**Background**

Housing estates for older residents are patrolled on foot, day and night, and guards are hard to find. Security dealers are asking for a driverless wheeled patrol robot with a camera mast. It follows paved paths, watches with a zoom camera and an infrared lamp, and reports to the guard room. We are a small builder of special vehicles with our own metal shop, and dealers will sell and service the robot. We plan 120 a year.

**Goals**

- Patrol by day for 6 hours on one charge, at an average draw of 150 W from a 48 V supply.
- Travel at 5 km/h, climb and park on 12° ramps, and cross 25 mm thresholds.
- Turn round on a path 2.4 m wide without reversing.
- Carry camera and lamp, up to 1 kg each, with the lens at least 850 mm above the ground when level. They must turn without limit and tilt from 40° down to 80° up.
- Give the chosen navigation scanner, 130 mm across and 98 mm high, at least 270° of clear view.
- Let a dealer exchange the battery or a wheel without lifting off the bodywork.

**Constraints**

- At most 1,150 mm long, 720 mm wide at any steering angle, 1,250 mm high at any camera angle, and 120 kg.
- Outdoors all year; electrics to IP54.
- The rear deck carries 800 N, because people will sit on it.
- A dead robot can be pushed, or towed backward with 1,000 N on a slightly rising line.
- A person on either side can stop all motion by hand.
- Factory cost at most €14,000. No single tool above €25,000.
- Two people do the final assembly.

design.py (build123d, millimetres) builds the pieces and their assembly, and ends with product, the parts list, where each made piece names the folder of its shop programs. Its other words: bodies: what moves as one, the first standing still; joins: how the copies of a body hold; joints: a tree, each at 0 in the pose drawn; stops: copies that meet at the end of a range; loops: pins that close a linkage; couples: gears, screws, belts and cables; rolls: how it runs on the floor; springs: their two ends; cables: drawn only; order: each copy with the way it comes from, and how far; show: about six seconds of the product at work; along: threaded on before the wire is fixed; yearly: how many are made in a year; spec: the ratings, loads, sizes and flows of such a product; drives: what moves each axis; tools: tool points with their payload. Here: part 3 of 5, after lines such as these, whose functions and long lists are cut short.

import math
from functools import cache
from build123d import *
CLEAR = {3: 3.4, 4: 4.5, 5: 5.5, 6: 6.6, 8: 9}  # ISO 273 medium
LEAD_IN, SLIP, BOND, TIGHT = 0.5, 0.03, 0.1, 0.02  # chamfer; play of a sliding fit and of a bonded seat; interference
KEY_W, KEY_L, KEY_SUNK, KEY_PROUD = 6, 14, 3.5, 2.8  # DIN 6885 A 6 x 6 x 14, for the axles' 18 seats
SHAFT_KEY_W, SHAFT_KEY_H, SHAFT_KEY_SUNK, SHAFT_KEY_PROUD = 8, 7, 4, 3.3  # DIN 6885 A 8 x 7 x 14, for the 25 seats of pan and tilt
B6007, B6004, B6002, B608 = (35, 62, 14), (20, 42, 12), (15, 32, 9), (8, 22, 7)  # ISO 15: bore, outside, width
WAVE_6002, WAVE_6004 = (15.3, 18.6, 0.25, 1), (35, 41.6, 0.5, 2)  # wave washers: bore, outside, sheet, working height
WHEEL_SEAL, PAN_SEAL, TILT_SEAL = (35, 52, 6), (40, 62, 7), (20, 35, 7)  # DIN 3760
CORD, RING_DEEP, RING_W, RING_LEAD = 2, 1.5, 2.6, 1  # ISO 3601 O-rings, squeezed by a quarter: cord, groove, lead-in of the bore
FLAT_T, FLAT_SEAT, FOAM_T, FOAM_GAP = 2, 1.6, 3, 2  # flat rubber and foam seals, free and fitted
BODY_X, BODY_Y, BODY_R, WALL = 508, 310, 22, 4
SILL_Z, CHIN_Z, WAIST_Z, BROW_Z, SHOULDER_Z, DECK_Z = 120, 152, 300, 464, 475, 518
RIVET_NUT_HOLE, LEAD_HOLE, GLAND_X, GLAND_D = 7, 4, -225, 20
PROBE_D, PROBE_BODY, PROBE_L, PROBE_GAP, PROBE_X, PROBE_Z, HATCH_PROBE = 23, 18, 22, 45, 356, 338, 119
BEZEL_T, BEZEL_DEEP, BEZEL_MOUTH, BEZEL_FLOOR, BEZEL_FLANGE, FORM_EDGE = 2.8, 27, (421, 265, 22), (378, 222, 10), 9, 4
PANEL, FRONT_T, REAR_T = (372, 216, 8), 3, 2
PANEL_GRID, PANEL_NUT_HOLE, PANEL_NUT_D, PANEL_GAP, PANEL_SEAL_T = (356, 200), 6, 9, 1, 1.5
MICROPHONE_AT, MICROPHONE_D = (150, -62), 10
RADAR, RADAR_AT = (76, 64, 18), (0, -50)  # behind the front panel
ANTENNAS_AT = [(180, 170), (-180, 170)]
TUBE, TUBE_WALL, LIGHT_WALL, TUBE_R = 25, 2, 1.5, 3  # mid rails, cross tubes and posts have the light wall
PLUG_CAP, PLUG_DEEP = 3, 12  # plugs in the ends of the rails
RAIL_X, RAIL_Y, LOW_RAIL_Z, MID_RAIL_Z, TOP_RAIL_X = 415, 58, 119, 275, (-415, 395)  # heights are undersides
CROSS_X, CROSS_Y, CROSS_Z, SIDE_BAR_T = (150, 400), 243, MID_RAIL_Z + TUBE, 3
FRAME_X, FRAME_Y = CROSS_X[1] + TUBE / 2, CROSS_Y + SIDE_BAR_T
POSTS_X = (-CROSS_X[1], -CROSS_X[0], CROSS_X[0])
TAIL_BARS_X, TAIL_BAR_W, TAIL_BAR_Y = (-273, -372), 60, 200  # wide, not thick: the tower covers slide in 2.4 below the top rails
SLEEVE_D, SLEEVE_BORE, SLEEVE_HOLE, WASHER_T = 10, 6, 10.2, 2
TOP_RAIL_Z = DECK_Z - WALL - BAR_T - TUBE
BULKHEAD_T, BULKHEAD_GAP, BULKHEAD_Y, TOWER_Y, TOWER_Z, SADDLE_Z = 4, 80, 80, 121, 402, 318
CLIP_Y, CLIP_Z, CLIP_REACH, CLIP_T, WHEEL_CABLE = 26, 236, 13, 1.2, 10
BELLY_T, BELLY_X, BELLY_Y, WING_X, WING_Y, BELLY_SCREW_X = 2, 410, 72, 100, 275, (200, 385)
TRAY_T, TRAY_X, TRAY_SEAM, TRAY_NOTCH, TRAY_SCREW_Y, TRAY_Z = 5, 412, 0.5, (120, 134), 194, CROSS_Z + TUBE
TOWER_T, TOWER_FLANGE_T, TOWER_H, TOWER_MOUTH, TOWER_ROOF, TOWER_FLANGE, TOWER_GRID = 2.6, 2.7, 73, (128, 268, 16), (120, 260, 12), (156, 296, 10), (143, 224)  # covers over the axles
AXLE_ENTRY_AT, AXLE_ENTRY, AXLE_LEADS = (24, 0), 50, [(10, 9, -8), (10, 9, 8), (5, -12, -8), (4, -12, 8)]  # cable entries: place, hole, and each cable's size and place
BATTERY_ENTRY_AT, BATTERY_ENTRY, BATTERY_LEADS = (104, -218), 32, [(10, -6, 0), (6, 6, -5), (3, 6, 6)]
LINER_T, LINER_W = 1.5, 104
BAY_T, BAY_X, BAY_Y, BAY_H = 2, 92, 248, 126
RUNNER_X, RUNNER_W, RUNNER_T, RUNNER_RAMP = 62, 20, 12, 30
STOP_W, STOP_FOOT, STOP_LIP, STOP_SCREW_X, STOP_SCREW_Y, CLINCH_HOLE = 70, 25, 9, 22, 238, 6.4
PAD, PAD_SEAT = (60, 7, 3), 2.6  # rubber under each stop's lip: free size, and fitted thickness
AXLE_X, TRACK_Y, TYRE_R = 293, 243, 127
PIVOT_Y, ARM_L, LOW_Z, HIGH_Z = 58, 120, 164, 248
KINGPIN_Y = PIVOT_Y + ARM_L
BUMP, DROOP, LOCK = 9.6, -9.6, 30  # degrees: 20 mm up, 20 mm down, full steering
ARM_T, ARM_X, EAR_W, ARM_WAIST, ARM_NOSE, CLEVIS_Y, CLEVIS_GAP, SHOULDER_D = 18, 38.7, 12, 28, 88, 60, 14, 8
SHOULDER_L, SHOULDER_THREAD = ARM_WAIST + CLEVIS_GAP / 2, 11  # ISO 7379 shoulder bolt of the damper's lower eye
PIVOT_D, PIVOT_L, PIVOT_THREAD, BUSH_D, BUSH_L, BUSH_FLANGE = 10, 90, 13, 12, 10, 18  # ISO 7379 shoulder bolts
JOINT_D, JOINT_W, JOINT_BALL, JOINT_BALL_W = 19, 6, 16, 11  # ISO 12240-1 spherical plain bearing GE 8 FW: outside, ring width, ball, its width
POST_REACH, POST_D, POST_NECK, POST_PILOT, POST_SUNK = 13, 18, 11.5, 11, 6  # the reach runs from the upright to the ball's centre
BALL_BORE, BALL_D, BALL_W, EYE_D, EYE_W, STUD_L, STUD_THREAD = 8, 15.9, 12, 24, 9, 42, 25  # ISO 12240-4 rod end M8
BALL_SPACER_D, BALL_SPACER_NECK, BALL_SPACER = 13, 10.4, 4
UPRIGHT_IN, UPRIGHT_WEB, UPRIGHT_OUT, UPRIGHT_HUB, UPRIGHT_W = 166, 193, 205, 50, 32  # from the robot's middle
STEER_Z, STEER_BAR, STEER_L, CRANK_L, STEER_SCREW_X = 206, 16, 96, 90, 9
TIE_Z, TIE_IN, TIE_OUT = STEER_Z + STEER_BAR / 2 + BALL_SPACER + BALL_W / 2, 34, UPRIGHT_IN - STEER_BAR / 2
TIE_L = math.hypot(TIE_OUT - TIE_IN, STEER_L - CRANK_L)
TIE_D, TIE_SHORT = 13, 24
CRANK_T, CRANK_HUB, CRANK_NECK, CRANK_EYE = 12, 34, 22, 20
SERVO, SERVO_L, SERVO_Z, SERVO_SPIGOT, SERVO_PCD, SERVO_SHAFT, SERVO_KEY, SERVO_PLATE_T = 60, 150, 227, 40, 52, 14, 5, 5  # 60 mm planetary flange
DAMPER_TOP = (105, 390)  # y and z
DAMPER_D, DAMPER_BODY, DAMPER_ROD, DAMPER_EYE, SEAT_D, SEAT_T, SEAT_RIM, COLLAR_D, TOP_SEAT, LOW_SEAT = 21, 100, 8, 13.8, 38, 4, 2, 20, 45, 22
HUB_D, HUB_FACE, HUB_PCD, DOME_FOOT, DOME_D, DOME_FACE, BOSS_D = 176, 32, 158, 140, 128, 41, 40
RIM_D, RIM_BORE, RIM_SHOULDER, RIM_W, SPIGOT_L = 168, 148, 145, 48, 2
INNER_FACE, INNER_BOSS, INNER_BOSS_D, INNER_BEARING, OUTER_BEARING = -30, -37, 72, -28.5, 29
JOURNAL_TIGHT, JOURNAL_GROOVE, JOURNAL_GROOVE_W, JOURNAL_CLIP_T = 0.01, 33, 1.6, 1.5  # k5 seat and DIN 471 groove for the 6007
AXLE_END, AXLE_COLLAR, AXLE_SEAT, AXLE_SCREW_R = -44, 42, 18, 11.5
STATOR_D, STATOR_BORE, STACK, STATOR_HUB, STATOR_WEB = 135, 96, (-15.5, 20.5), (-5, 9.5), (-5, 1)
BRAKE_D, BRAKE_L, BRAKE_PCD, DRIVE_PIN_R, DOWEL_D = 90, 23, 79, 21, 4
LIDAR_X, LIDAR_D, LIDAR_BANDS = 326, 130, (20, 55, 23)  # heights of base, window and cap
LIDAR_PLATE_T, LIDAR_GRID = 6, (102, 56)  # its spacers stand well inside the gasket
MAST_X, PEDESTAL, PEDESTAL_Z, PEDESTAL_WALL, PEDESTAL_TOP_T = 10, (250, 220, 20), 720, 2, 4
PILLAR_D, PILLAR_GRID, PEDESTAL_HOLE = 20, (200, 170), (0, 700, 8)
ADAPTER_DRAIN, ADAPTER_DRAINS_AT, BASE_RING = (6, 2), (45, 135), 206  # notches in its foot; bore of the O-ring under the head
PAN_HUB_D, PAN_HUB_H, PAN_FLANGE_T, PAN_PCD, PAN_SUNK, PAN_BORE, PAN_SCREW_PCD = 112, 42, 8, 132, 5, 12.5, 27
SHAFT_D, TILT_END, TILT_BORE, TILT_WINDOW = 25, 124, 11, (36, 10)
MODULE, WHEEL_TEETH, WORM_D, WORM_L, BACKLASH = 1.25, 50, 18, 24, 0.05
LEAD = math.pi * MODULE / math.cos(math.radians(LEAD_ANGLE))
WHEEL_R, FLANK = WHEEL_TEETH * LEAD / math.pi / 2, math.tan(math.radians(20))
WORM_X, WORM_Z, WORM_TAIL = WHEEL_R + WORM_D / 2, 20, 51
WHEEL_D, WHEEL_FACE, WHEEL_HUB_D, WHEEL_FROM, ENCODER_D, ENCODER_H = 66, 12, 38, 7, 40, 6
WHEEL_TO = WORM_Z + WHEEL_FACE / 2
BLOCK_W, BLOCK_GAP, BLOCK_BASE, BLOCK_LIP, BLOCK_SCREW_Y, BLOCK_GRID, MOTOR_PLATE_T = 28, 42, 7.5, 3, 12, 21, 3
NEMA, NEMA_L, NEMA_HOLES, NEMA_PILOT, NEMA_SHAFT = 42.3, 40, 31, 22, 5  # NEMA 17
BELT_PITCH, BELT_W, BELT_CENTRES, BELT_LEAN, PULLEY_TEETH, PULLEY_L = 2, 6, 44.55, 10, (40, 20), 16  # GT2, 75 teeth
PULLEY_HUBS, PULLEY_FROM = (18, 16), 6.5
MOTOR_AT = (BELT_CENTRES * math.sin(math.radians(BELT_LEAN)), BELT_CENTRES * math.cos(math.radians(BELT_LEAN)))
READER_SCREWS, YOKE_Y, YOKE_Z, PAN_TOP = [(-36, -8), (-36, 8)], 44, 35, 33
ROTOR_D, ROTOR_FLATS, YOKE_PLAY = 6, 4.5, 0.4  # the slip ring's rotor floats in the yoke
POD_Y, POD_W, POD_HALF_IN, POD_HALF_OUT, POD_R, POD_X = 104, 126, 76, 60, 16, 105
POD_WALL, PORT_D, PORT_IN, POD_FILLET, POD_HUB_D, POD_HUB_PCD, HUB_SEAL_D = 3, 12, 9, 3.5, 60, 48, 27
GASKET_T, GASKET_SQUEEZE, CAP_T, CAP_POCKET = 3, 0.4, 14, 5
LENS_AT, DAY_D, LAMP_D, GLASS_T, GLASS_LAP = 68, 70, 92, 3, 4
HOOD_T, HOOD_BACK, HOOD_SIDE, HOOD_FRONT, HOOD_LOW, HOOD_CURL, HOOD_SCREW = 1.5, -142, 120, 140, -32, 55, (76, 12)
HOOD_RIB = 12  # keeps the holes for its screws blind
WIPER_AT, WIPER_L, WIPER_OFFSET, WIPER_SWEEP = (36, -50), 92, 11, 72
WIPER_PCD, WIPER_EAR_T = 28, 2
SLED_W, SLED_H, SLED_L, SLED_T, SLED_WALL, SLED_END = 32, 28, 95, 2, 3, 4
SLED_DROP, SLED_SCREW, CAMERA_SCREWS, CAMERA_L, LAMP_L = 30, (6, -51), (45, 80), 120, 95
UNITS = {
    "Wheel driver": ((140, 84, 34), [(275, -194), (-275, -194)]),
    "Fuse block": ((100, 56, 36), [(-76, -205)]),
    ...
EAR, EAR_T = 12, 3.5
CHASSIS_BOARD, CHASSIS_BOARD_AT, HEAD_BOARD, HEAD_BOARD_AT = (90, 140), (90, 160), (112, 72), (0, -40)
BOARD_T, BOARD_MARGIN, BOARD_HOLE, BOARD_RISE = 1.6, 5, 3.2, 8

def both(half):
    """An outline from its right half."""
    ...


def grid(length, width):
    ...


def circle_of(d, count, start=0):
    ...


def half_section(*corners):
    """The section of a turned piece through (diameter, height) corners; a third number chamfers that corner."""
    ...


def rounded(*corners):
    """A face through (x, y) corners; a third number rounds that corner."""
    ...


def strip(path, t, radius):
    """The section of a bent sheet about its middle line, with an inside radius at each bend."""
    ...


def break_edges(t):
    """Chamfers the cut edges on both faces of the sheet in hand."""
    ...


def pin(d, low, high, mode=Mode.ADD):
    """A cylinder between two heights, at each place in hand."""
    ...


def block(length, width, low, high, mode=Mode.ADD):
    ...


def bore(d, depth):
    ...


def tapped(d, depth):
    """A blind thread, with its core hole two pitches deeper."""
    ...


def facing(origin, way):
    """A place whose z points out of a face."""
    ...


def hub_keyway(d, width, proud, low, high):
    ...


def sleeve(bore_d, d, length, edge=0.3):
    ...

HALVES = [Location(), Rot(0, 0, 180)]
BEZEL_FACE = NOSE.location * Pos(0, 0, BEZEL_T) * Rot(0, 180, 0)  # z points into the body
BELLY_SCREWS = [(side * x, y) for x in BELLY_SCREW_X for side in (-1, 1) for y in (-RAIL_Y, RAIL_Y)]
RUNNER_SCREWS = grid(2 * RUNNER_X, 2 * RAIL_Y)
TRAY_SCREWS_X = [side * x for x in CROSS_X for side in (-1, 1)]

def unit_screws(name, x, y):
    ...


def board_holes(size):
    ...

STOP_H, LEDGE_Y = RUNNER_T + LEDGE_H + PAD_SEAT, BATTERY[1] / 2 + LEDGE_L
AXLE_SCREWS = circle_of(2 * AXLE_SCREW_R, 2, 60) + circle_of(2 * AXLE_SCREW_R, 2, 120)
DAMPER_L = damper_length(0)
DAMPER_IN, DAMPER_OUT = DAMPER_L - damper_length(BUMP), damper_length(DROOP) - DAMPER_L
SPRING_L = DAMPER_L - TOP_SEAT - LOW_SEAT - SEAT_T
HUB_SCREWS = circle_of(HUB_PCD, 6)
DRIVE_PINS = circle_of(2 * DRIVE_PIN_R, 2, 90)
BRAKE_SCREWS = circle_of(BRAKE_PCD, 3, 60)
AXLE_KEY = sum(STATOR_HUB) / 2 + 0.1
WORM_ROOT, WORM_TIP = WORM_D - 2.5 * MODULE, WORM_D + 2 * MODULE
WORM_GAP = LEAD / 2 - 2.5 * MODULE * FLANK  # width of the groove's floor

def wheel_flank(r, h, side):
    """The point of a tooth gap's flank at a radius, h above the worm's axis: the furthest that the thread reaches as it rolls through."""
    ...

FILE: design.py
@cache
def make_worm_wheel():  # throated, so that it bears on the worm along a line
    with BuildPart() as gap:
        for h in (k * (WHEEL_FACE + 0.4) / 6 for k in range(-3, 4)):
            root, tip = WORM_X - math.sqrt((WORM_D / 2 + 1.25 * MODULE) ** 2 - h * h), WHEEL_D / 2 + 0.2
            up, down = ([wheel_flank(r, h, side) for r in (root, (root + tip) / 2, tip)] for side in (-1, 1))
            with BuildSketch(Plane.XY.offset(WORM_Z + h)):
                with BuildLine():
                    ThreePointArc(*up)
                    Line(up[-1], down[-1])
                    ThreePointArc(*reversed(down))
                    Line(down[0], up[0])
                make_face()
        loft()
    with BuildPart() as wheel:
        pin(WHEEL_D, WHEEL_TO - WHEEL_FACE, WHEEL_TO)
        with Locations((0, 0, WORM_Z)):
            Torus(WORM_X, WORM_D / 2 - MODULE, mode=Mode.SUBTRACT)
        with PolarLocations(0, WHEEL_TEETH):
            add(gap.part, mode=Mode.SUBTRACT)
        pin(WHEEL_HUB_D, WHEEL_FROM, WORM_Z)
        revolve(half_section((0, WHEEL_FROM), (SHAFT_D + 1, WHEEL_FROM), (SHAFT_D, WHEEL_FROM + LEAD_IN), (SHAFT_D, WHEEL_TO), (0, WHEEL_TO)), mode=Mode.SUBTRACT)
        hub_keyway(SHAFT_D, SHAFT_KEY_W, SHAFT_KEY_PROUD, 0, WHEEL_TO)
    return wheel.part


def worm_blank(stock=0):
    """Along z, with the pulley's end toward +z, and so much stock on the journals, which are ground after hardening."""
    half, shank, journal = BLOCK_GAP / 2, 12, B608[0] + 2 * stock
    with BuildPart() as blank:
        revolve(half_section((0, -half - B608[2]), (journal, -half - B608[2], LEAD_IN + stock), (journal, -half), (shank, -half, 0.3), (shank, -WORM_L / 2), (WORM_TIP, -WORM_L / 2, 1.5),
                             (WORM_TIP, WORM_L / 2, 1.5), (shank, WORM_L / 2), (shank, half, 0.3), (journal, half), (journal, WORM_TAIL, LEAD_IN + stock), (0, WORM_TAIL)))
    return blank.part


@cache
def make_worm():
    mouth = WORM_GAP / 2 + (WORM_TIP + 1 - WORM_ROOT) / 2 * FLANK
    groove = Solid.sweep(half_section((WORM_ROOT, -WORM_GAP / 2), (WORM_TIP + 1, -mouth), (WORM_TIP + 1, mouth), (WORM_ROOT, WORM_GAP / 2)), Wire([Edge.make_helix(LEAD, LEAD, WORM_D / 2)]), is_frenet=True)
    with BuildPart() as worm:
        add(worm_blank())
        for turn in range(-4, 4):
            with Locations((0, 0, turn * LEAD)):
                add(groove, mode=Mode.SUBTRACT)
    return worm.part


@cache
def make_worm_block():  # the worm runs along y at x = 0
    near, far = -BLOCK_GAP / 2 - B608[2], BLOCK_GAP / 2 + B608[2] + BLOCK_LIP
    with BuildPart() as carrier:
        with Locations((0, (near + far) / 2)):
            block(BLOCK_W, far - near, 0, WORM_Z + BLOCK_W / 2)
        block(BLOCK_W, BLOCK_GAP, BLOCK_BASE, 2 * WORM_Z, Mode.SUBTRACT)
        with Locations(facing((0, near, WORM_Z), (0, -1, 0))):
            CounterSinkHole((B608[1] - TIGHT / 2) / 2, B608[1] / 2 + LEAD_IN, far - near - BLOCK_LIP, 90)
            bore(17, far - near)
            with Locations(*grid(BLOCK_GRID, BLOCK_GRID)):
                bore(3, B608[2])  # M3
        with GridLocations(0, 2 * BLOCK_SCREW_Y, 1, 2):
            pin(5, 0, BLOCK_BASE, Mode.SUBTRACT)  # M5
    return carrier.part


@cache
def make_motor_plate():  # about the worm's axis
    (x, y), half, wide = MOTOR_AT, NEMA / 2, BLOCK_W / 2 + 1
    with BuildPart() as plate:
        with BuildSketch():
            add(rounded((-wide, -wide, 3), (wide, -wide, 3), (wide, wide - 4, 3), (x + half, y - half - 1, 3), (x + half, y + half + 1, 3), (-wide, y + half + 1, 3)))
            Circle(17 / 2, mode=Mode.SUBTRACT)
            with Locations(*grid(BLOCK_GRID, BLOCK_GRID)):
                Circle(CLEAR[3] / 2, mode=Mode.SUBTRACT)
            with Locations(MOTOR_AT):  # slots, to tighten the belt
                SlotCenterToCenter(1.5, NEMA_PILOT + 0.4, 90, mode=Mode.SUBTRACT)
                with Locations(*grid(NEMA_HOLES, NEMA_HOLES)):
                    SlotCenterToCenter(1.5, CLEAR[3], 90, mode=Mode.SUBTRACT)
        extrude(amount=MOTOR_PLATE_T)
    return plate.part


@cache
def make_stepper():
    with BuildPart() as motor:
        block(NEMA, NEMA, -NEMA_L, 0)
        chamfer(motor.edges().filter_by(Axis.Z), 4.5)
        pin(NEMA_PILOT, 0, 2)
        pin(NEMA_SHAFT + 0.1, -8, 2, Mode.SUBTRACT)
        with Locations(*grid(NEMA_HOLES, NEMA_HOLES)):
            bore(3, 4.5)
    return motor.part


@cache
def make_stepper_shaft():
    with BuildPart() as shaft:
        revolve(half_section((0, -7.9), (NEMA_SHAFT, -7.9), (NEMA_SHAFT, 24, 0.3), (0, 24)))
        with Locations((NEMA_SHAFT - 0.5, 0)):
            block(NEMA_SHAFT, NEMA_SHAFT, 8, 24, Mode.SUBTRACT)
    return shaft.part


def belt_radius(teeth):
    return teeth * BELT_PITCH / math.pi / 2


def pulley(teeth, bore_d, hub_d):
    tips = belt_radius(teeth) - 0.25
    with BuildPart() as wheel:
        pin(2 * tips, 8, PULLEY_L - 1)
        with PolarLocations(tips, teeth):
            pin(1.3, 8, PULLEY_L - 1, Mode.SUBTRACT)
        pin(hub_d, 0, 7)
        pin(2 * tips + 3.5, 7, 8)
        pin(2 * tips + 3.5, PULLEY_L - 1, PULLEY_L)
        Hole((bore_d + 0.02) / 2)
        with Locations(facing((hub_d / 2, 0, 3.5), (1, 0, 0))):
            bore(4, hub_d / 2)  # M4
    return wheel.part


@cache
def make_worm_pulley():
    return pulley(PULLEY_TEETH[0], B608[0], PULLEY_HUBS[0])


@cache
def make_motor_pulley():
    return pulley(PULLEY_TEETH[1], NEMA_SHAFT, PULLEY_HUBS[1])


@cache
def make_belt():  # drawn without its teeth
    large, small = (belt_radius(teeth) for teeth in PULLEY_TEETH)
    a = math.asin((large - small) / BELT_CENTRES)
    with BuildPart() as belt:
        for grow, mode in ((0.4, Mode.ADD), (-0.25, Mode.SUBTRACT)):
            (x1, y1), (x2, y2) = ((x + (r + grow) * math.sin(a), (r + grow) * math.cos(a)) for x, r in ((0, large), (BELT_CENTRES, small)))
            with BuildSketch():
                with BuildLine():
                    Line((x1, y1), (x2, y2))
                    ThreePointArc((x2, y2), (BELT_CENTRES + small + grow, 0), (x2, -y2))
                    Line((x2, -y2), (x1, -y1))
                    ThreePointArc((x1, -y1), (-large - grow, 0), (x1, y1))
                make_face()
            extrude(amount=BELT_W / 2, both=True, mode=mode)
    return belt.part


@cache
def make_encoder_ring():
    return sleeve(SHAFT_D, ENCODER_D, ENCODER_H)


@cache
def make_encoder_head():
    with BuildPart() as head:
        with Locations((-ENCODER_D / 2 - 11, 0)):
            block(20, 24, 0, ENCODER_H + 1)
        with Locations(*READER_SCREWS):
            Hole(CLEAR[3] / 2)
    return head.part


@cache
def make_slip_ring():
    with BuildPart() as case:
        pin(PAN_BORE - BOND, -24, 0)
        pin(22, 0, 1.2)
        pin(6.1, -10, 1.2, Mode.SUBTRACT)
    return case.part


@cache
def make_slip_ring_rotor():
    with BuildPart() as rotor:
        pin(ROTOR_D, -9.9, 8)
        with GridLocations(ROTOR_FLATS + ROTOR_D, 0, 2, 1):
            block(ROTOR_D, ROTOR_D, 1.2, 8, Mode.SUBTRACT)
    return rotor.part


@cache
def make_yoke():  # turns the slip ring's rotor with the housing, by its flats
    with BuildPart() as yoke:
        with BuildSketch():
            with Locations((0, YOKE_Y / 2)):
                SlotCenterToCenter(YOKE_Y, 14, 90)
            RectangleRounded(ROTOR_FLATS + 2 * YOKE_PLAY, ROTOR_D + 2 * YOKE_PLAY, 1, mode=Mode.SUBTRACT)
            with Locations((0, YOKE_Y)):
                Circle(CLEAR[4] / 2, mode=Mode.SUBTRACT)
        extrude(amount=SLED_T)
    return yoke.part


# ---------------------------------------------------------------- pods: x runs outward from the inner wall, y up, z along the view

POD_LEAN = (POD_HALF_IN - POD_HALF_OUT) / POD_W
POD_PORTS = [(x, side * (POD_HALF_IN - POD_LEAN * x - PORT_IN)) for x in (PORT_IN, POD_W - PORT_IN) for side in (-1, 1)]
POD_HUB_SCREWS = circle_of(POD_HUB_PCD, 4, 45)
WIPER_SCREWS = circle_of(WIPER_PCD, 2, 45)
CAP_Z = POD_X + GASKET_T - GASKET_SQUEEZE


def pod_half(x, inset):
    return POD_HALF_IN - POD_LEAN * x - inset * math.hypot(1, POD_LEAN)


def pod_outline(inset=0):
    return rounded(*[(x, side * pod_half(x, inset), POD_R - inset) for x, side in ((inset, -1), (POD_W - inset, -1), (POD_W - inset, 1), (inset, 1))])


@cache
def pod_room():
    """The hollow of the extrusion, less its four screw ports and the ribs for the hood's screws."""
    with BuildSketch() as room:
        add(pod_outline(POD_WALL))
        with Locations(*POD_PORTS):
            Circle(PORT_D / 2, mode=Mode.SUBTRACT)
        with Locations((POD_W, HOOD_SCREW[1]), (POD_W, -HOOD_SCREW[1])):
            RectangleRounded(2 * HOOD_RIB, 10, 2, mode=Mode.SUBTRACT)
        offset(amount=-POD_FILLET)
        offset(amount=POD_FILLET)
    return room.sketch


@cache
def make_pod_tube():
    with BuildPart() as tube_:
        extrude(pod_outline(), POD_X, both=True)
        extrude(pod_room(), POD_X, both=True, mode=Mode.SUBTRACT)
        with Locations(*[facing((x, y, way * POD_X), (0, 0, way)) for x, y in POD_PORTS for way in (-1, 1)]):
            tapped(4, 12)
        with Locations(facing((0, 0, 0), (-1, 0, 0))):
            bore(B6004[0] + 1, POD_WALL)
            with Locations(*POD_HUB_SCREWS):
                bore(CLEAR[4], POD_WALL)
        with Locations(*[facing((POD_W, HOOD_SCREW[1], way * HOOD_SCREW[0]), (1, 0, 0)) for way in (-1, 1)]):
            tapped(4, 8)
    return tube_.part


@cache
def make_pod_hub():
    length = TILT_END - POD_Y - POD_WALL
    with BuildPart() as hub:
        revolve(half_section((B6004[0] + SLIP, FLAT_SEAT, LEAD_IN), (HUB_SEAL_D + 3, FLAT_SEAT), (HUB_SEAL_D + 3, 0), (POD_HUB_D, 0, LEAD_IN), (POD_HUB_D, 7, LEAD_IN),
                             (38, 7), (38, length, LEAD_IN), (B6004[0] + SLIP, length)))
        with Locations(*POD_HUB_SCREWS):
            Hole(4 / 2)  # M4
        with Locations(facing((19, 0, length - 6), (1, 0, 0))):
            bore(6, 19)  # M6
    return hub.part

@cache
def make_hub_seal():  # squeezed between hub and pod, and tight on the shaft
    with BuildPart() as seal_:
        pin(HUB_SEAL_D, 0, FLAT_T)
        Hole(B6004[0] / 2 - 0.2)
    return seal_.part


@cache
def make_pod_gasket():
    with BuildPart() as gasket:
        with BuildSketch():
            add(pod_outline())
            add(pod_room(), mode=Mode.SUBTRACT)
            with Locations(*POD_PORTS):
                Circle(CLEAR[4] / 2, mode=Mode.SUBTRACT)
        extrude(amount=GASKET_T)
    return gasket.part


def cap(side, glass_d=0, wiper=False):
    """An end cap on z = 0; side is 1 where x runs outward, and -1 for the right pod's front."""
    with BuildPart() as plate:
        extrude(pod_outline(), CAP_T)
        fillet(plate.edges().group_by(Axis.Z)[-1], 2)
        extrude(pod_room(), CAP_POCKET if glass_d else 2 * CAP_POCKET, mode=Mode.SUBTRACT)
        with Locations((0, 0, CAP_T)):
            with Locations(*POD_PORTS):
                bore(8, 4.5)
                bore(CLEAR[4], CAP_T)
            if glass_d:
                with Locations((LENS_AT, 0)):
                    bore(glass_d + 2, GLASS_T)
                    bore(glass_d - 2 * GLASS_LAP, CAP_T)
            if wiper:
                with Locations(WIPER_AT):
                    bore(8, CAP_T)
                    with Locations(*[facing((-x, y, CAP_POCKET - CAP_T), (0, 0, -1)) for x, y in WIPER_SCREWS]):
                        tapped(3, 5.5)
        if glass_d:
            with Locations(*[facing((LENS_AT + way * SLED_SCREW[0], SLED_SCREW[1], CAP_POCKET), (0, 0, -1)) for way in (-1, 1)]):
                tapped(3, 5.5)
        if side < 0:
            mirror(about=Plane.YZ, mode=Mode.REPLACE)
    return plate.part


@cache
def make_rear_cap():
    return cap(1)


@cache
def make_lamp_cap():
    return cap(1, LAMP_D)


@cache
def make_day_cap():
    return cap(-1, DAY_D, True)


@cache
def pane(d):
    with BuildPart() as glass:
        pin(d, 0, GLASS_T)
    return glass.part


def hood_path(side):
    """Up the outer wall, over the top, and part of the way round the inner corner."""
    half, slope = HOOD_T / 2, -math.degrees(math.atan(POD_LEAN))
    reach = (POD_R + half) * math.tan(math.radians(HOOD_CURL / 2))
    knee = Vector(POD_R, pod_half(POD_R, POD_R)) + Vector(-reach, POD_R + half + 0.2).rotate(Axis.Z, slope)
    tip = knee + Vector(-reach - 2, 0).rotate(Axis.Z, slope + HOOD_CURL)
    return [(side * x, y) for x, y in ((POD_W + half, HOOD_LOW), (POD_W + half, pod_half(POD_W + half, -half - 0.2)), (knee.X, knee.Y), (tip.X, tip.Y))]


def hood(side):
    knee = POD_HALF_OUT - POD_R - 4
    with BuildPart() as shade:
        extrude(Plane.XY.offset(HOOD_BACK) * strip(hood_path(side), HOOD_T, POD_R), HOOD_FRONT - HOOD_BACK)
        with BuildSketch(Plane.ZY):
            add(rounded((HOOD_BACK, 100), (HOOD_BACK, HOOD_LOW, 12), (HOOD_SIDE, HOOD_LOW, 12), (HOOD_FRONT, knee), (HOOD_FRONT, 100)))
        extrude(amount=2 * POD_W, both=True, mode=Mode.INTERSECT)
        with Locations(*[facing((side * (POD_W + HOOD_T), HOOD_SCREW[1], way * HOOD_SCREW[0]), (side, 0, 0)) for way in (-1, 1)]):
            bore(CLEAR[4], HOOD_T)
        break_edges(HOOD_T)
    return shade.part


@cache
def make_left_hood():
    return hood(1)


@cache
def make_right_hood():
    return hood(-1)


@cache
def make_camera_sled():  # a channel below the lens axis, with its end wall on the cap at z = 0
    with BuildPart() as sled:
        with Locations((0, -SLED_DROP - SLED_H / 2)):
            block(SLED_W, SLED_H, -SLED_L, 0)
        with BuildSketch(Plane.XZ.offset(SLED_DROP + SLED_T)), Locations((0, -SLED_END - SLED_L)):
            RectangleRounded(SLED_W - 2 * SLED_WALL, 2 * SLED_L, 4.2)
        extrude(amount=SLED_H, mode=Mode.SUBTRACT)
        with Locations(*[(way * SLED_SCREW[0], SLED_SCREW[1]) for way in (-1, 1)]):
            bore(CLEAR[3], SLED_END)
        with Locations(*[facing((0, -SLED_DROP, -z), (0, 1, 0)) for z in CAMERA_SCREWS]):
            bore(CLEAR[3], SLED_T)
    return sled.part


@cache
def make_zoom_camera():
    with BuildPart() as module:
        block(50, 2 * SLED_DROP, -CAMERA_L, -35)
        revolve(half_section((0, -36), (46, -36), (46, -22), (54, -18), (54, 2), (48, 2), (44, -2), (0, 0)))
        with Locations(*[facing((0, -SLED_DROP, -z), (0, -1, 0)) for z in CAMERA_SCREWS]):
            bore(3, 6)  # M3
    return module.part


@cache
def make_infrared_lamp():
    with BuildPart() as lamp:
        block(50, 2 * SLED_DROP, -LAMP_L, -35)
        with GridLocations(8, 0, 5, 1), Locations((0, SLED_DROP)):
            block(4, SLED_DROP, -LAMP_L, -35, Mode.SUBTRACT)  # cooling fins
        revolve(half_section((0, -36), (44, -36), (56, -10), (56, 0.5), (LAMP_D - 2 * GLASS_LAP - 2, 0.5), (LAMP_D - 2 * GLASS_LAP - 2, 2.5), (0, 2.5)))
        with Locations((0, 0), *circle_of(LAMP_D * 0.6, 7, 90)):
            pin(21, 2.5, 5.5)  # a lens for each diode
        fillet(lamp.edges().group_by(Axis.Z)[-1], 2.5)
        with Locations(*[facing((0, -SLED_DROP, -z), (0, -1, 0)) for z in CAMERA_SCREWS]):
            bore(3, 6)  # M3
    return lamp.part


@cache
def make_wiper_motor():
    with BuildPart() as motor:
        pin(20, -48, 0)
        with BuildSketch():
            SlotCenterToCenter(WIPER_PCD, 7, 45)
            with Locations(*WIPER_SCREWS):
                Circle(CLEAR[3] / 2, mode=Mode.SUBTRACT)
        extrude(amount=-WIPER_EAR_T)  # the ears clock its sweep to the window
        pin(8 - BOND, 0, CAP_T - CAP_POCKET)
        pin(4.1, -6, CAP_T, Mode.SUBTRACT)
    return motor.part


@cache
def make_wiper_shaft():
    with BuildPart() as shaft:
        pin(4, -5.9, CAP_T - CAP_POCKET + 8)
        with Locations((-3.5, 0)):
            block(4, 4, CAP_T - CAP_POCKET + 2, CAP_T + 8, Mode.SUBTRACT)  # flat
    return shaft.part


@cache
def make_wiper_arm():
    with BuildPart() as arm:
        pin(16, 1, 9)
        with Locations((WIPER_OFFSET / 2, 0)):
            block(WIPER_OFFSET + 8, 10, 3, 9)
        with Locations((WIPER_OFFSET, WIPER_L / 2)):
            block(8, WIPER_L, 3, 9)
        pin(4 + SLIP, 1, 8, Mode.SUBTRACT)
        with Locations(facing((-8, 0, 5), (-1, 0, 0))):
            bore(4, 8)  # M4
    return arm.part


@cache
def make_wiper_blade():
    with BuildPart() as blade:
        with Locations((WIPER_OFFSET, WIPER_L / 2 + 8)):
            block(2, WIPER_L - 16, 1.5, 3)
            block(0.8, WIPER_L - 16, -0.3, 1.5)  # the lip presses on the glass
    return blade.part


# ---------------------------------------------------------------- standard parts

SCREW_HEADS = {  # across, high, key
    "ISO4762": {3: (5.5, 3, 2.5), 4: (7, 4, 3), 5: (8.5, 5, 4), 6: (10, 6, 5), 8: (13, 8, 6)},
    "ISO7380": {3: (5.7, 1.65, 2), 4: (7.6, 2.2, 2.5), 5: (9.5, 2.75, 3), 6: (10.5, 3.3, 4), 8: (14, 4.4, 5)},
    "ISO10642": {5: (11.2, 0, 3)},
    "ISO4026": {4: (4, 0, 2), 5: (5, 0, 2.5), 6: (6, 0, 3)},
    "WOOD": {3: (6, 0, 2)},
    "TAPPING": {4.2: (8, 3.5, 2.5), 4.8: (9.1, 4, 3)},
}


@cache
def screw(kind, d, length):
    across, high, key = SCREW_HEADS[kind][d]
    shank = [(0, -length), (1, -length), (d, 0.8 * d - length)] if kind in ("TAPPING", "WOOD") else [(0, -length), (d, -length, 0.1 * d)]
    with BuildPart() as part:
        if kind == "ISO4762":
            revolve(half_section(*shank, (d, 0), (across, 0), (across, high, 0.1 * d), (0, high)))
        elif kind in ("ISO10642", "WOOD"):
            revolve(half_section(*shank, (d, (d - across) / 2), (across, 0), (0, 0)))
        elif kind == "ISO4026":
            revolve(half_section(*shank, (d, 0), (0, 0)))
        else:
            revolve(half_section(*shank, (d, 0), (across, 0), (across, 0.15 * high), (0.9 * across, 0.4 * high), (0.68 * across, 0.78 * high), (1.3 * key, high), (0, high)))
        extrude(Plane.XY.offset(high) * Face(Wire.make_polygon(circle_of(key / math.cos(math.pi / 6), 6))), -0.45 * d, mode=Mode.SUBTRACT)
    return part.part


@cache
def nut(d, across, high):
    with BuildPart() as part:
        with BuildSketch():
            RegularPolygon(across / 2, 6, major_radius=False)
            Circle(d / 2, mode=Mode.SUBTRACT)
        extrude(amount=high)
    return part.part


@cache
def race(size, outer):
    d, outside, width = size
    between = d + 0.32 * (outside - d)
    return sleeve(between + 0.04, outside, width) if outer else sleeve(d, between, width)


@cache
def floating_race(size, outer):
    """A ring of a bearing whose inner ring only its balls hold; they are drawn as one torus on it"""
    d, outside, width = size
    with BuildPart() as part:
        add(race(size, outer))
        with Locations((0, 0, width / 2)):
            Torus((d + outside) / 4, 0.14 * (outside - d) + 0.02 * outer, mode=Mode.SUBTRACT if outer else Mode.ADD)
    return part.part


@cache
def lip_seal(size):
    d, outside, width = size
    with BuildPart() as part:
        revolve(half_section((d + 3, 0), (outside, 0, LEAD_IN), (outside, width, LEAD_IN), (outside - 4, width), (outside - 4, 2), (d + 6, 2), (d + 4, width - 1), (d, width - 2)))
    return part.part


@cache
def o_ring(bore_d):
    """For the spigot of a bore."""
    with BuildPart() as part:
        Torus(bore_d / 2 - RING_DEEP + CORD / 2, CORD / 2)
    return part.part


@cache
def make_base_ring():
    with BuildPart() as part:
        Torus((BASE_RING + CORD) / 2, CORD / 2)
    return part.part


@cache
def make_washer():  # DIN 7349
    return sleeve(5.3, 15, WASHER_T, 0.2)


@cache
def washer(bore_d, d, t):
    return sleeve(bore_d, d, t, 0.2)


@cache
def wave_washer(size):
    bore_d, d, t, high = size
    wave = lambda across: Edge.make_spline([(x, y, (high - t) / 2 * (1 + math.cos(3 * math.atan2(y, x)))) for x, y in circle_of(across, 36)], periodic=True)
    with BuildPart() as part:
        extrude(Face.make_surface_from_curves(wave(bore_d), wave(d)), t, dir=(0, 0, 1))
    return part.part


@cache
def make_weld_stud():
    with BuildPart() as stud:
        revolve(half_section((0, 0), (6.5, 0), (6.5, 1, 0.25), (4.5, 1), (4.5, 2), (5, 2), (5, 20, LEAD_IN), (0, 20)))
    return stud.part


@cache
def make_wing_nut():  # DIN 315
    with BuildPart() as part:
        revolve(half_section((0, 0), (10, 0), (8, 6.5), (0, 6.5)))
        with BuildSketch(Plane.XZ):
            Polygon(*both([(4, 2.3), (9.5, 6), (12.5, 11.5), (8.5, 13), (3.5, 6.5)]), align=None)
        extrude(amount=1, both=True)
        Hole(5 / 2)
    return part.part


@cache
def circlip(inside, outside, t):
    with BuildPart() as part:
        pin(outside, 0, t)
        Hole(inside / 2)
        with Locations((0, -outside / 2)):
            block(inside / 6, outside, 0, t, Mode.SUBTRACT)
    return part.part


@cache
def parallel_key(width, high):
    """Lies along z, with the floor of its seat on x = 0."""
    with BuildPart() as key:
        with BuildSketch(Plane((0, 0, 0), (0, 0, 1), (1, 0, 0))):
            SlotOverall(KEY_L, width)
        extrude(amount=high)
    return key.part


@cache
def dowel(d, length):
    with BuildPart() as part:
        revolve(half_section((0, 0), (d, 0, d / 10), (d, length, d / 10), (0, length)))
    return part.part


@cache
def make_rivet_nut():
    with BuildPart() as part:
        revolve(half_section((5.6, 1), (10, 1), (10, 0), (RIVET_NUT_HOLE, 0), (RIVET_NUT_HOLE, -14.5), (5, -14.5), (5, -9), (5.6, -9)))
    return part.part


@cache
def make_panel_nut():
    with BuildPart() as part:
        revolve(half_section((4.6, PANEL_GAP), (PANEL_NUT_D, PANEL_GAP), (PANEL_NUT_D, 0), (PANEL_NUT_HOLE, 0), (PANEL_NUT_HOLE, -11), (4, -11), (4, -6), (4.6, -6)))
    return part.part


@cache
def make_clinch_nut():
    with BuildPart() as part:
        revolve(half_section((5, -0.9), (CLINCH_HOLE, -0.9), (CLINCH_HOLE, 0), (8.7, 0), (8.7, 2), (5, 2)))
    return part.part


@cache
def standoff(d, across, length, stud):
    with BuildPart() as part:
        with BuildSketch():
            RegularPolygon(across / 2, 6, major_radius=False)
        extrude(amount=length)
        pin(d, -stud, 0)
        pin(d, length - 2 * d, length, Mode.SUBTRACT)
    return part.part


# ---------------------------------------------------------------- where each copy stands, and the order in which they go together

PLACES, BODIES, JOINS, ORDER, JOINTS, LOOPS, STOPS, COUPLES, SPRINGS, DRIVES = {}, {"chassis": []}, [], [], [], [], [], [], [], []
SCREW_NAMES = {"ISO4762": "Cap screw M", "ISO7380": "Button screw M", "ISO10642": "Countersunk screw M", "ISO4026": "Set screw M", "TAPPING": "Tapping screw ", "WOOD": "Chipboard screw "}
SCREWS, SEALING_SCREWS, NAMED = {}, {}, {}
FLIP = Rot(180, 0, 0)
BELOW_BARS = ((0, 0, 80), (0, 400, 0))  # the rest of a screw's way out where a deck bar lies over it: clear of frame and covers, then aside


def spot(frame, *point):
    return tuple(round(c, 3) + 0.0 for c in (frame * Pos(*point)).position)


def way(frame, *vector):
    return [round(c, 5) + 0.0 for c in (frame * Pos(*vector)).position - frame.position]


def frame_at(origin, x, z):
    return Plane(origin, x, z).location


def copy(piece, place, body="chassis", **joins):
    """One more copy of a piece, with the copies that it is joined to; gives its name."""
    PLACES.setdefault(piece, []).append(place)
    name = f"{piece}-{len(PLACES[piece])}"
    BODIES.setdefault(body, []).append(name)
    JOINS.extend([name, other, how] for how, others in joins.items() for other in ([others] if isinstance(others, str) else others))
    return name


def step(steps, copies, frame, *moves):
    """The moves lead from the copies' place outward, in the given frame."""
    length = Vector(*moves[0]).length
    steps.append({"put": copies, **({"path": [way(frame, *move) for move in moves]} if moves[1:] else {"from": way(frame, *(c / length for c in moves[0])), "travel": round(length, 1)})})


def fit(steps, piece, place, *moves, body="chassis", **joins):
    name = copy(piece, place, body, **joins)
    step(steps, [name], place, *moves) if moves else steps.append({"put": [name]})
    return name


def fit_all(steps, piece, frame, spots, move, body="chassis", then=(), **joins):
    names = [copy(piece, frame * Pos(p), body, **joins) for p in spots]
    step(steps, names, frame, move, *then)
    return names


def fasten(steps, kind, d, length, frame, spots=((0, 0),), body="chassis", then=()):
    """Screws whose heads bear on z = 0 of a frame."""
    piece = f"{SCREW_NAMES[kind]}{d}x{length}"
    SCREWS[piece] = (kind, d, length)
    return fit_all(steps, piece, frame, spots, (0, 0, length + 1), body, then)


def cap_screws(steps, d, length, frame, spots=((0, 0),), body="chassis", then=()):
    return fasten(steps, "ISO4762", d, length, frame, spots, body, then)


def sealing_screws(steps, d, length, frame, spots, body="chassis", head="socket cap"):
    """Screws with an O-ring under the head, for holes that pass a wall of the head or the pedestal."""
    piece = f"Sealing screw M{d}x{length}"
    SEALING_SCREWS[piece] = (head, d, length)
    return fit_all(steps, piece, frame, spots, (0, 0, length + 1), body)


def under(frame, z, spots):
    """A frame that looks down from a height, and the same spots in it."""
    return frame * Pos(0, 0, z) * FLIP, [(x, -y) for x, y in spots]


def group(steps, name, own_steps, frame, *moves):
    steps.append({"group": name, "steps": own_steps})
    step(steps, [f"@{name}"], frame, *moves)


def bearing(steps, size, place, move, inner, outer, grade=""):
    """inner and outer: the body and the copy that each ring is pressed to, if any."""
    number = {B6007: 6007, B6004: 6004, B6002: 6002, B608: 608}[size]
    rings = [copy(f"Bearing {number}{grade} {ring} ring", place, body, press=seat or []) for ring, (body, seat) in (("inner", inner), ("outer", outer))]
    step(steps, rings, place, move)
    return rings


def rod_end(steps, place, body, ball_body):
    """Screwed in along its stud, on a lock nut."""
    eye = copy("Rod end", place, body)
    own = [{"put": [eye, copy("Rod end ball", place, ball_body)]}]
    fit(own, "Lock nut M8", place * facing((0, -TIE_SHORT, 0), (0, 1, 0)), (0, 0, -STUD_L + TIE_SHORT - 5), body=body)
    group(steps, f"{eye} with nut", own, place, (0, STUD_L - TIE_SHORT + 1, 0))


def joint(name, kind, on, moves, frame, axis=(0, 0, 1), **words):
    JOINTS.append({"name": name, "type": kind, "on": on, "moves": moves, "at": spot(frame, 0, 0, 0), "axis": way(frame, *axis), **words})


WORLD = Location()
AXLES = {"front": Pos(AXLE_X, 0, 0), "rear": Pos(-AXLE_X, 0, 0) * Rot(0, 0, 180)}
CORNERS = {f"{end} {hand}": (end, Pos(x, 0, 0) * Rot(0, 0, turn), -math.copysign(1, x) * math.cos(math.radians(turn)))
           for end, x in (("front", AXLE_X), ("rear", -AXLE_X)) for hand, turn in (("left", 0), ("right", 180))}  # axle, frame with y outward, and the sense of x toward the middle
SIDES = (-1, 1)


def weld_frame(steps):
    """While they are welded, the bulkheads are clamped in pairs to gauge blocks; the sleeves' welds are dressed flush, and the pivot holes reamed in line.
    After coating, the rails that lie in the wheels' spray get cavity wax inside, and a plug at each end."""
    up = (0, 0, 40)
    low = [fit(steps, "Low rail", Pos(0, -RAIL_Y, LOW_RAIL_Z)), fit(steps, "Low rail", Pos(0, RAIL_Y, LOW_RAIL_Z), up)]
    for rail, side in zip(low, SIDES):
        fit_all(steps, "Crush sleeve", Pos(0, side * RAIL_Y, LOW_RAIL_Z), [(x * RUNNER_X, 0) for x in SIDES], up, weld=rail)
    fit(steps, "Tow eye", HALVES[1] * Pos(0, 0, LOW_RAIL_Z + TUBE_R), up, weld=low)
    bulkheads = [fit(steps, "Bulkhead", frame_at((x + side * (BULKHEAD_GAP + BULKHEAD_T) / 2 - BULKHEAD_T / 2, 0, 0), (0, 1, 0), (1, 0, 0)), (0, 40, 0), weld=low) for x in (AXLE_X, -AXLE_X) for side in SIDES]
    mid = fit_all(steps, "Mid rail", Pos(0, 0, MID_RAIL_Z), [(0, side * RAIL_Y) for side in SIDES], (2 * RAIL_X + 10, 0, 0), weld=bulkheads)
    for k, (end, axle) in enumerate(AXLES.items()):
        fit(steps, "Servo plate", axle * Pos(0, 0, SERVO_Z - SERVO_PLATE_T), (0, 0, 200), weld=bulkheads[2 * k:2 * k + 2])
    cross = {x: fit(steps, "Cross tube", Pos(x, 0, CROSS_Z) * Rot(0, 0, 90), up, weld=mid) for x in TRAY_SCREWS_X}
    for x, cross_tube in cross.items():
        fit_all(steps, "Crush sleeve", Pos(x, 0, CROSS_Z), [(0, side * TRAY_SCREW_Y) for side in SIDES], up, weld=cross_tube)
    for side in SIDES:
        fit(steps, "Side bar", Pos(0, side * (CROSS_Y + SIDE_BAR_T / 2), CROSS_Z), (0, side * 20, 0), weld=list(cross.values()))
    top = []
    for y in (-RAIL_Y, RAIL_Y):
        posts = [fit(steps, "Post", Pos(x - TUBE / 2, y, (TRAY_Z + TOP_RAIL_Z) / 2) * Rot(0, 90, 0), (-40, 0, 0), weld=cross[x]) for x in POSTS_X]
        top.append(fit(steps, "Top rail", Pos(sum(TOP_RAIL_X) / 2, y, TOP_RAIL_Z), up, weld=posts))
    bars = [(x + side * span / 2, 0) for x, span in ((MAST_X, PILLAR_GRID[0]), (LIDAR_X, LIDAR_GRID[0])) for side in SIDES]
    fit_all(steps, "Deck bar", Pos(0, 0, TOP_RAIL_Z + TUBE), bars, up, weld=top)
    fit_all(steps, "Tail bar", Pos(0, 0, TOP_RAIL_Z + TUBE), [(x, 0) for x in TAIL_BARS_X], up, weld=top)
    for piece, rails, z in (("Low rail plug", low, LOW_RAIL_Z), ("Mid rail plug", mid, MID_RAIL_Z)):
        for rail, side in zip(rails, SIDES):
            for end in SIDES:
                fit(steps, piece, frame_at((end * RAIL_X, side * RAIL_Y, z + TUBE / 2), (0, 1, 0), (end, 0, 0)), (0, 0, PLUG_DEEP + 1), press=rail)
    fit_all(steps, "Pillar", Pos(MAST_X, 0, DECK_Z - WALL), grid(*PILLAR_GRID), up)
    cap_screws(steps, 8, 20, *under(Pos(MAST_X, 0, 0), TOP_RAIL_Z + TUBE, grid(*PILLAR_GRID)))


CRANK_Z = STEER_Z + STEER_BAR / 2


def fit_steering(steps, end, axle):
    body, face = f"{end} crank", axle * Pos(0, 0, SERVO_Z)
    fit(steps, "Crank", axle * Pos(0, 0, CRANK_Z), (-CRANK_L - 20, 0, 0), body=body)
    servo = [copy("Steering servo", face), copy("Steering servo shaft", face, body)]
    step(steps, servo, face, (0, 0, 128), (200, 0, 0))
    cap_screws(steps, 5, 12, *under(face, -SERVO_PLATE_T, circle_of(SERVO_PCD, 4, 45)))
    fasten(steps, "ISO4026", 5, 8, axle * facing((SERVO_SHAFT / 2 + 2 + 8, 0, CRANK_Z - CRANK_T / 2), (1, 0, 0)), body=body)
    joint(f"{end} steering", "hinge", "chassis", body, face, range=[-LOCK, LOCK])
    DRIVES.append({"joint": f"{end} steering", "by": servo, "rated": 25, "peak": 40, "speed": 60})  # 0.64 N m through 50:1 at 80%; the driver limits the peak
    for side in SIDES:
        clip = axle * frame_at((BULKHEAD_GAP / 2 + BULKHEAD_T, side * CLIP_Y, CLIP_Z), (0, -side, 0), (1, 0, 0))
        fit(steps, "Cable clip", clip, (0, 0, 10))
        cap_screws(steps, 4, 8, clip * Pos(CLIP_REACH, 0, 2 * CLIP_T + 0.2))


def fit_pivot_bolt(steps, frame, inward):
    """From the robot's end, through both bulkheads; the nut seats on the bolt's shoulder."""
    outer, inner = (frame * facing((side * (BULKHEAD_GAP / 2 + BULKHEAD_T), 0, 0), (side, 0, 0)) for side in (-inward, inward))
    fit(steps, "Pivot washer", outer, (0, 0, 10))
    fit(steps, "Pivot bolt", outer * Pos(0, 0, WASHER_T), (0, 0, PIVOT_L + PIVOT_THREAD + 1))
    fit(steps, "Pivot nut", inner, (0, 0, PIVOT_THREAD + 1))


def fit_wishbone(steps, name, place, upright, inward):
    own, eye = [], place * Pos(0, ARM_L, 0)
    arm = fit(own, "Wishbone", place, body=name)
    for side in SIDES:
        fit(own, "Pivot bush", place * facing((side * ARM_X, 0, 0), (side, 0, 0)), (0, 0, BUSH_L), body=name, press=arm)
    step(own, [copy("Ball joint ring", eye, name, press=arm), copy("Ball joint ball", eye, upright)], eye, (0, 0, -JOINT_BALL))
    fit(own, "Ball joint circlip", eye * Pos(0, 0, -JOINT_W / 2 - 1), (0, 0, -10), body=name)
    group(steps, name, own, place, (0, 80, 0))
    fit_pivot_bolt(steps, place, inward)


def fit_damper(steps, name, corner, inward):
    eye = Vector(0, PIVOT_Y + CLEVIS_Y, HIGH_Z)
    top = corner * frame_at((0, *DAMPER_TOP), (1, 0, 0), Vector(0, *DAMPER_TOP) - eye)
    low, body, rod, own = top * Pos(0, 0, -DAMPER_L), f"{name} damper", f"{name} damper rod", []
    parts = [copy("Damper body", top, body), copy("Damper rod", low, rod), copy("Damper buffer", low * Pos(0, 0, LOW_SEAT + SEAT_T), rod)]
    own.append({"put": parts})
    spring = fit(own, "Spring", low * Pos(0, 0, LOW_SEAT + SEAT_T), (0, 0, -SPRING_L - 40), body=body)
    fit(own, "Spring seat", low * Pos(0, 0, LOW_SEAT), (0, 0, SEAT_RIM + 0.2), (-SEAT_D, 0, 0), body=rod)
    for side in SIDES:
        fit(own, "Damper spacer", top * facing((side * DAMPER_EYE / 2, 0, 0), (side, 0, 0)), (0, 0, 10), body=body, press=parts[0])
    group(steps, body, own, corner, (0, 0, 30), (0, 80, 0), (0, 0, 62), (0, 120, 0))
    fit_pivot_bolt(steps, top, inward)
    fit(steps, "Shoulder screw", low * facing((ARM_WAIST, 0, 0), (1, 0, 0)), (0, 0, SHOULDER_L + SHOULDER_THREAD + 1), body=f"{name} upper wishbone")
    joint(f"{name} damper eye", "hinge", "chassis", body, top, (1, 0, 0))
    joint(f"{name} damper", "slide", body, rod, low, range=[-round(DAMPER_OUT, 2), round(DAMPER_IN, 2)])
    LOOPS.append({"between": [rod, f"{name} upper wishbone"], "at": spot(low, 0, 0, 0), "axis": way(low, 1, 0, 0)})
    SPRINGS.append({"copy": spring, "from": [rod, spot(low, 0, 0, LOW_SEAT + SEAT_T)], "to": [body, spot(top, 0, 0, -TOP_SEAT)]})
    STOPS.extend([{"joint": f"{name} suspension", "at": BUMP, "between": [parts[0], parts[2]]}, {"joint": f"{name} suspension", "at": DROOP, "between": parts[:2]}])


def wheel_frame(corner):
    return corner * frame_at((0, TRACK_Y, TYRE_R), (-1, 0, 0), (0, 1, 0))


def fit_upright(steps, name, corner, inward):
    """It is hung in before the wheel, whose cable would cross the way of the lower kingpin screw; the wheel comes off again by its four axle screws alone."""
    body, hub, own = f"{name} upright", wheel_frame(corner), []
    balls = [corner * Pos(0, KINGPIN_Y, z) * Rot(0, turn, 0) for z, turn in ((LOW_Z, 180), (HIGH_Z, 0))]
    upright = fit(own, "Upright", hub * Pos(0, 0, UPRIGHT_OUT - TRACK_Y), body=body)
    for ball in balls:
        fit(own, "Ball post", ball * Pos(0, 0, -POST_REACH), (0, 0, POST_SUNK + 1), body=body, press=upright)
    fit(own, "Steering arm", corner * Pos(0, TIE_OUT, STEER_Z) * Rot(0, 0, 90 - 90 * inward), (0, -20 * inward, 0), body=body)
    cap_screws(own, 6, 30, *under(hub, TIE_OUT - STEER_BAR / 2 - TRACK_Y, [(side * STEER_SCREW_X, STEER_Z - TYRE_R) for side in SIDES]), body)
    group(steps, body, own, hub, (0, 0, 100))
    for ball in balls:
        cap_screws(steps, 8, 40, ball * Pos(0, 0, JOINT_BALL_W / 2), body=body, then=BELOW_BARS)


def fit_wheel(steps, name, corner, clock):
    fixed, turning, own = f"{name} upright", f"{name} wheel", []
    hub = wheel_frame(corner)
    disc, out, back = hub * Rot(0, 0, clock), (0, 0, 80), (0, 0, -50)
    axle = fit(own, "Axle", hub, body=fixed)
    fit(own, "Key", hub * Pos((AXLE_SEAT - SLIP) / 2 - KEY_SUNK, 0, AXLE_KEY), (10, 0, 0), body=fixed, press=axle)
    stator = fit(own, "Wheel stator", hub, out, body=fixed)
    fit(own, "Axle circlip", hub * Pos(0, 0, STATOR_HUB[1]), (0, 0, 40), body=fixed)
    fit(own, "Wheel encoder head", hub * Pos(INNER_BOSS_D / 2 + 2, 0, STATOR_WEB[0]), back, body=fixed, glue=stator)
    step(own, [copy("Wheel brake", hub * Pos(0, 0, STATOR_WEB[1]), fixed), copy("Wheel brake disc", disc * Pos(0, 0, STATOR_WEB[1]), turning)], hub, out)
    cap_screws(own, 4, 30, hub * Pos(0, 0, STATOR_WEB[1] + BRAKE_L), BRAKE_SCREWS, fixed)
    fit(own, "Wheel wave washer", hub * Pos(0, 0, OUTER_BEARING - WAVE_6002[3]), (0, 0, 15), body=fixed)

    inner = []
    cover = fit(inner, "Inner cover", disc, body=turning)
    bearing(inner, B6007, disc * Pos(0, 0, INNER_BEARING), (0, 0, 20), (fixed, axle), (turning, cover), " C3")
    fit(inner, "Wheel encoder ring", disc * Pos(0, 0, SPIGOT_L - RIM_W / 2), (0, 0, 12), body=turning, glue=cover)
    group(own, f"{name} inner cover", inner, hub, back)
    fit(own, "Journal circlip", hub * Pos(0, 0, INNER_BEARING - JOURNAL_CLIP_T), (0, 0, -20), body=fixed)
    fit(own, "Wheel seal", disc * Pos(0, 0, INNER_BOSS + WHEEL_SEAL[2]) * FLIP, (0, 0, 15), body=turning, press=cover)

    rotor = []
    rim = fit(rotor, "Rim", disc, body=turning)
    magnets = fit(rotor, "Wheel magnet ring", disc, out, body=turning, glue=rim)
    group(own, f"{name} rotor", rotor, hub, out)  # on a press, with a pilot on the axle's end, so that the magnets can't snap to the stator
    cap_screws(own, 5, 16, *under(disc, INNER_FACE, HUB_SCREWS), turning)

    outer = []
    cover = fit(outer, "Hub cover", disc, body=turning)
    bearing(outer, B6002, disc * Pos(0, 0, OUTER_BEARING), (0, 0, -20), (fixed, None), (turning, cover))
    fit_all(outer, "Dowel", disc * Pos(0, 0, OUTER_BEARING - 5), DRIVE_PINS, (0, 0, -15), turning, press=cover)
    group(own, f"{name} hub cover", outer, hub, (0, 0, 30))
    cap_screws(own, 5, 12, disc * Pos(0, 0, HUB_FACE - 5), HUB_SCREWS, turning)
    NAMED[name, "tyre"] = fit(own, "Tyre", disc, out, body=turning, press=rim)

    group(steps, turning, own, hub, (0, 0, 100))
    cap_screws(steps, 6, 20, *under(hub, UPRIGHT_WEB - TRACK_Y, AXLE_SCREWS), fixed)
    joint(turning, "hinge", fixed, turning, hub, (0, 0, way(corner, 0, 1, 0)[1]))
    DRIVES.append({"joint": turning, "by": [stator, magnets], "rated": 10.8, "peak": 25, "speed": 750, "brake": True})  # 0.3 N m for each mm of stack; the four brakes hold it on 26 degrees


def fit_tie_rod(steps, name, end, corner, inward):
    body, own = f"{name} tie rod", []
    inner = corner * Pos(inward * CRANK_L, TIE_IN, TIE_Z) * Rot(0, 0, -inward * math.degrees(math.asin((STEER_L - CRANK_L) / TIE_L)))  # y runs along the rod
    outer = inner * Pos(0, TIE_L, 0)
    ends = ((inner, f"{end} crank", 180, 30), (outer, f"{name} upright", 0, 35))
    fit(own, "Tie rod", inner * Pos(0, TIE_L / 2, 0) * Rot(90, 0, 0), body=body)
    for ball, carrier, turn, _ in ends:
        fit(steps, "Ball spacer", ball * Pos(0, 0, -BALL_W / 2 - BALL_SPACER), (0, 0, 10), body=carrier)
        rod_end(own, ball * Rot(0, 0, turn), body, carrier)
    group(steps, body, own, corner, (inward * 50, 0, 0))
    for ball, carrier, _, length in ends:
        head = ball * Pos(0, 0, BALL_W / 2 + BALL_SPACER)
        fit(steps, "Ball spacer", head * FLIP, (0, 0, -10), body=carrier)
        cap_screws(steps, 8, length, head, body=carrier)
    joint(f"{name} tie rod", "ball", f"{end} crank", body, inner, (0, 1, 0))
    LOOPS.append({"type": "ball", "between": [body, f"{name} upright"], "at": spot(outer, 0, 0, 0), "axis": [0, 0, 1]})


def fit_corner(steps, name, end, corner, inward, clock):
    lower, upper, upright = (f"{name} {part}" for part in ("lower wishbone", "upper wishbone", "upright"))
    fit_wishbone(steps, lower, corner * Pos(0, PIVOT_Y, LOW_Z) * Rot(0, 180, 0), upright, -inward)
    fit_wishbone(steps, upper, corner * Pos(0, PIVOT_Y, HIGH_Z), upright, inward)
    joint(f"{name} suspension", "hinge", "chassis", upper, corner * Pos(0, PIVOT_Y, HIGH_Z), (1, 0, 0), range=[DROOP, BUMP])
    joint(f"{name} lower pivot", "hinge", "chassis", lower, corner * Pos(0, PIVOT_Y, LOW_Z), (1, 0, 0), range=[DROOP, BUMP])
    joint(f"{name} kingpin", "ball", upper, upright, corner * Pos(0, KINGPIN_Y, HIGH_Z))
    LOOPS.append({"type": "ball", "between": [lower, upright], "at": spot(corner, 0, KINGPIN_Y, LOW_Z), "axis": [0, 0, 1]})
    fit_damper(steps, name, corner, inward)
    fit_upright(steps, name, corner, inward)
    fit_wheel(steps, name, corner, clock)
    fit_tie_rod(steps, name, end, corner, inward)


BAY_Z = LOW_RAIL_Z + TUBE
BATTERY_Z = BAY_Z + BAY_T + RUNNER_T


def fit_battery(steps):
    own, floor = [], Pos(0, 0, BAY_Z)
    bay = fit(own, "Battery tray", floor)
    fit_all(own, "Clinch nut", floor * FLIP, grid(2 * STOP_SCREW_X, 2 * STOP_SCREW_Y), (0, 0, 5), press=bay)
    group(steps, "battery tray", own, floor, (0, 0, 3), (0, -BAY_Y - BULKHEAD_Y - 10, 0))
    fit_all(steps, "Runner", floor * Pos(0, 0, BAY_T), [(side * RUNNER_X, 0) for side in SIDES], (0, -2 * BAY_Y - 5, 0))
    fit(steps, "Belly plate", Pos(0, 0, LOW_RAIL_Z - BELLY_T), (0, 0, -130))
    fasten(steps, "TAPPING", 4.8, 13, *under(WORLD, LOW_RAIL_Z - BELLY_T, BELLY_SCREWS))
    fasten(steps, "TAPPING", 4.2, 38, *under(WORLD, LOW_RAIL_Z - BELLY_T, RUNNER_SCREWS))
    fit(steps, "Battery", Pos(0, 0, BATTERY_Z), (0, -2 * BAY_Y, 0))
    for half in HALVES:
        own, place = [], half * Pos(0, LEDGE_Y, BAY_Z + BAY_T)
        stop = fit(own, "Battery stop", place)
        fit(own, "Battery pad", place * Pos(0, PAD[1] / 2 - STOP_LIP, STOP_H), (0, -10, 0), glue=stop)
        group(steps, f"{stop} with pad", own, place, (0, 40, 0))
        cap_screws(steps, 5, 8, place * Pos(0, STOP_SCREW_Y - LEDGE_Y, BAY_T), [(side * STOP_SCREW_X, 0) for side in SIDES])


def fit_board(steps, piece, size, face, body="chassis"):
    fit_all(steps, "Standoff M3x8", face, board_holes(size), (0, 0, 10), body)
    fit(steps, piece, face * Pos(0, 0, BOARD_RISE), (0, 0, 10), body=body)
    cap_screws(steps, 3, 6, face * Pos(0, 0, BOARD_RISE + BOARD_T), board_holes(size), body)


TRAY_FACE = Pos(0, 0, TRAY_Z + TRAY_T)

def fit_trays(steps):
    """Trays and tower covers are the floor of the dry bay; they are laid in sealant, and their seams are sealed."""
    face = TRAY_FACE
    for piece, side in (("Power tray", -1), ("Computer tray", 1)):
        own = []
        NAMED[side, "tray"] = fit(own, piece, Pos(0, 0, TRAY_Z))
        for name, (_, spots) in UNITS.items():
            if spots[0][1] * side > 0:
                fit_all(own, name, face, spots, (0, 0, 20))
                cap_screws(own, 4, 8, face * Pos(0, 0, EAR_T), [p for x, y in spots for p in unit_screws(name, x, y)])
        if side > 0:
            fit_board(own, "Chassis board", CHASSIS_BOARD, face * Pos(CHASSIS_BOARD_AT))
        group(steps, piece.lower(), own, WORLD, (0, 0, 2), (0, side * (FRAME_Y + 10), 0))
        for turn in (0, 180):
            place = Pos(0, side * TRAY_SCREW_Y, 0) * Rot(0, 0, turn)
            fit(steps, "Liner", place, (0, side * math.cos(math.radians(turn)) * 150, 0))
        spots = [(x, side * TRAY_SCREW_Y) for x in TRAY_SCREWS_X]
        fit_all(steps, "Washer", *under(WORLD, CROSS_Z - LINER_T, spots), (0, 0, 10))
        cap_screws(steps, 5, 35, *under(WORLD, CROSS_Z - LINER_T - WASHER_T, spots))
    fit(steps, "Battery cable entry", face * Pos(BATTERY_ENTRY_AT), (0, 0, 15), snap=NAMED[-1, "tray"])
    for axle in AXLES.values():
        cover = fit(steps, "Tower cover", axle * face, (0, 0, TOWER_H), (0, 2 * FRAME_Y, 0))
        cap_screws(steps, 4, 8, axle * face * Pos(0, 0, TOWER_FLANGE_T), grid(*TOWER_GRID), then=BELOW_BARS)
        fit(steps, "Axle cable entry", axle * face * Pos(*AXLE_ENTRY_AT, TOWER_H + TOWER_T), (0, 0, 15), snap=cover)


PANEL_FACE = BEZEL_FACE * Pos(0, 0, BEZEL_DEEP - FRONT_T)  # the panels' outer faces; z points into the body
REAR_FACE = HALVES[1] * BEZEL_FACE * Pos(0, 0, BEZEL_DEEP - PANEL_GAP - REAR_T)
ANTENNA_PLACES = [Pos(x, y, DECK_Z - WALL) * FLIP for x, y in ANTENNAS_AT]


def fit_panel_unit(steps, parts, contacts, place, *then):
    step(steps, [copy(part, place) for part in parts], place, (0, 0, 20))
    fit(steps, contacts, place, (0, 0, -60), *then)


def fit_probes(steps, face, spots, wall):
    fit_all(steps, "Ultrasonic probe", face, spots, (0, 0, PROBE_L + 2))
    fit_all(steps, "Probe nut", *under(face, -wall, spots), (0, 0, PROBE_L + 20))


def fit_front_panel(steps, bezel):
    own, inside = [], (0, 0, 30)
    panel = fit(own, "Front panel", PANEL_FACE, glue=bezel)
    fit(own, "Microphone", PANEL_FACE * Pos(*MICROPHONE_AT, FRONT_T) * FLIP, (0, 0, -10), glue=panel)
    fit(own, "Radar", PANEL_FACE * Pos(*RADAR_AT, FRONT_T), inside, glue=panel)
    group(steps, "front panel", own, PANEL_FACE, (0, 0, -60))
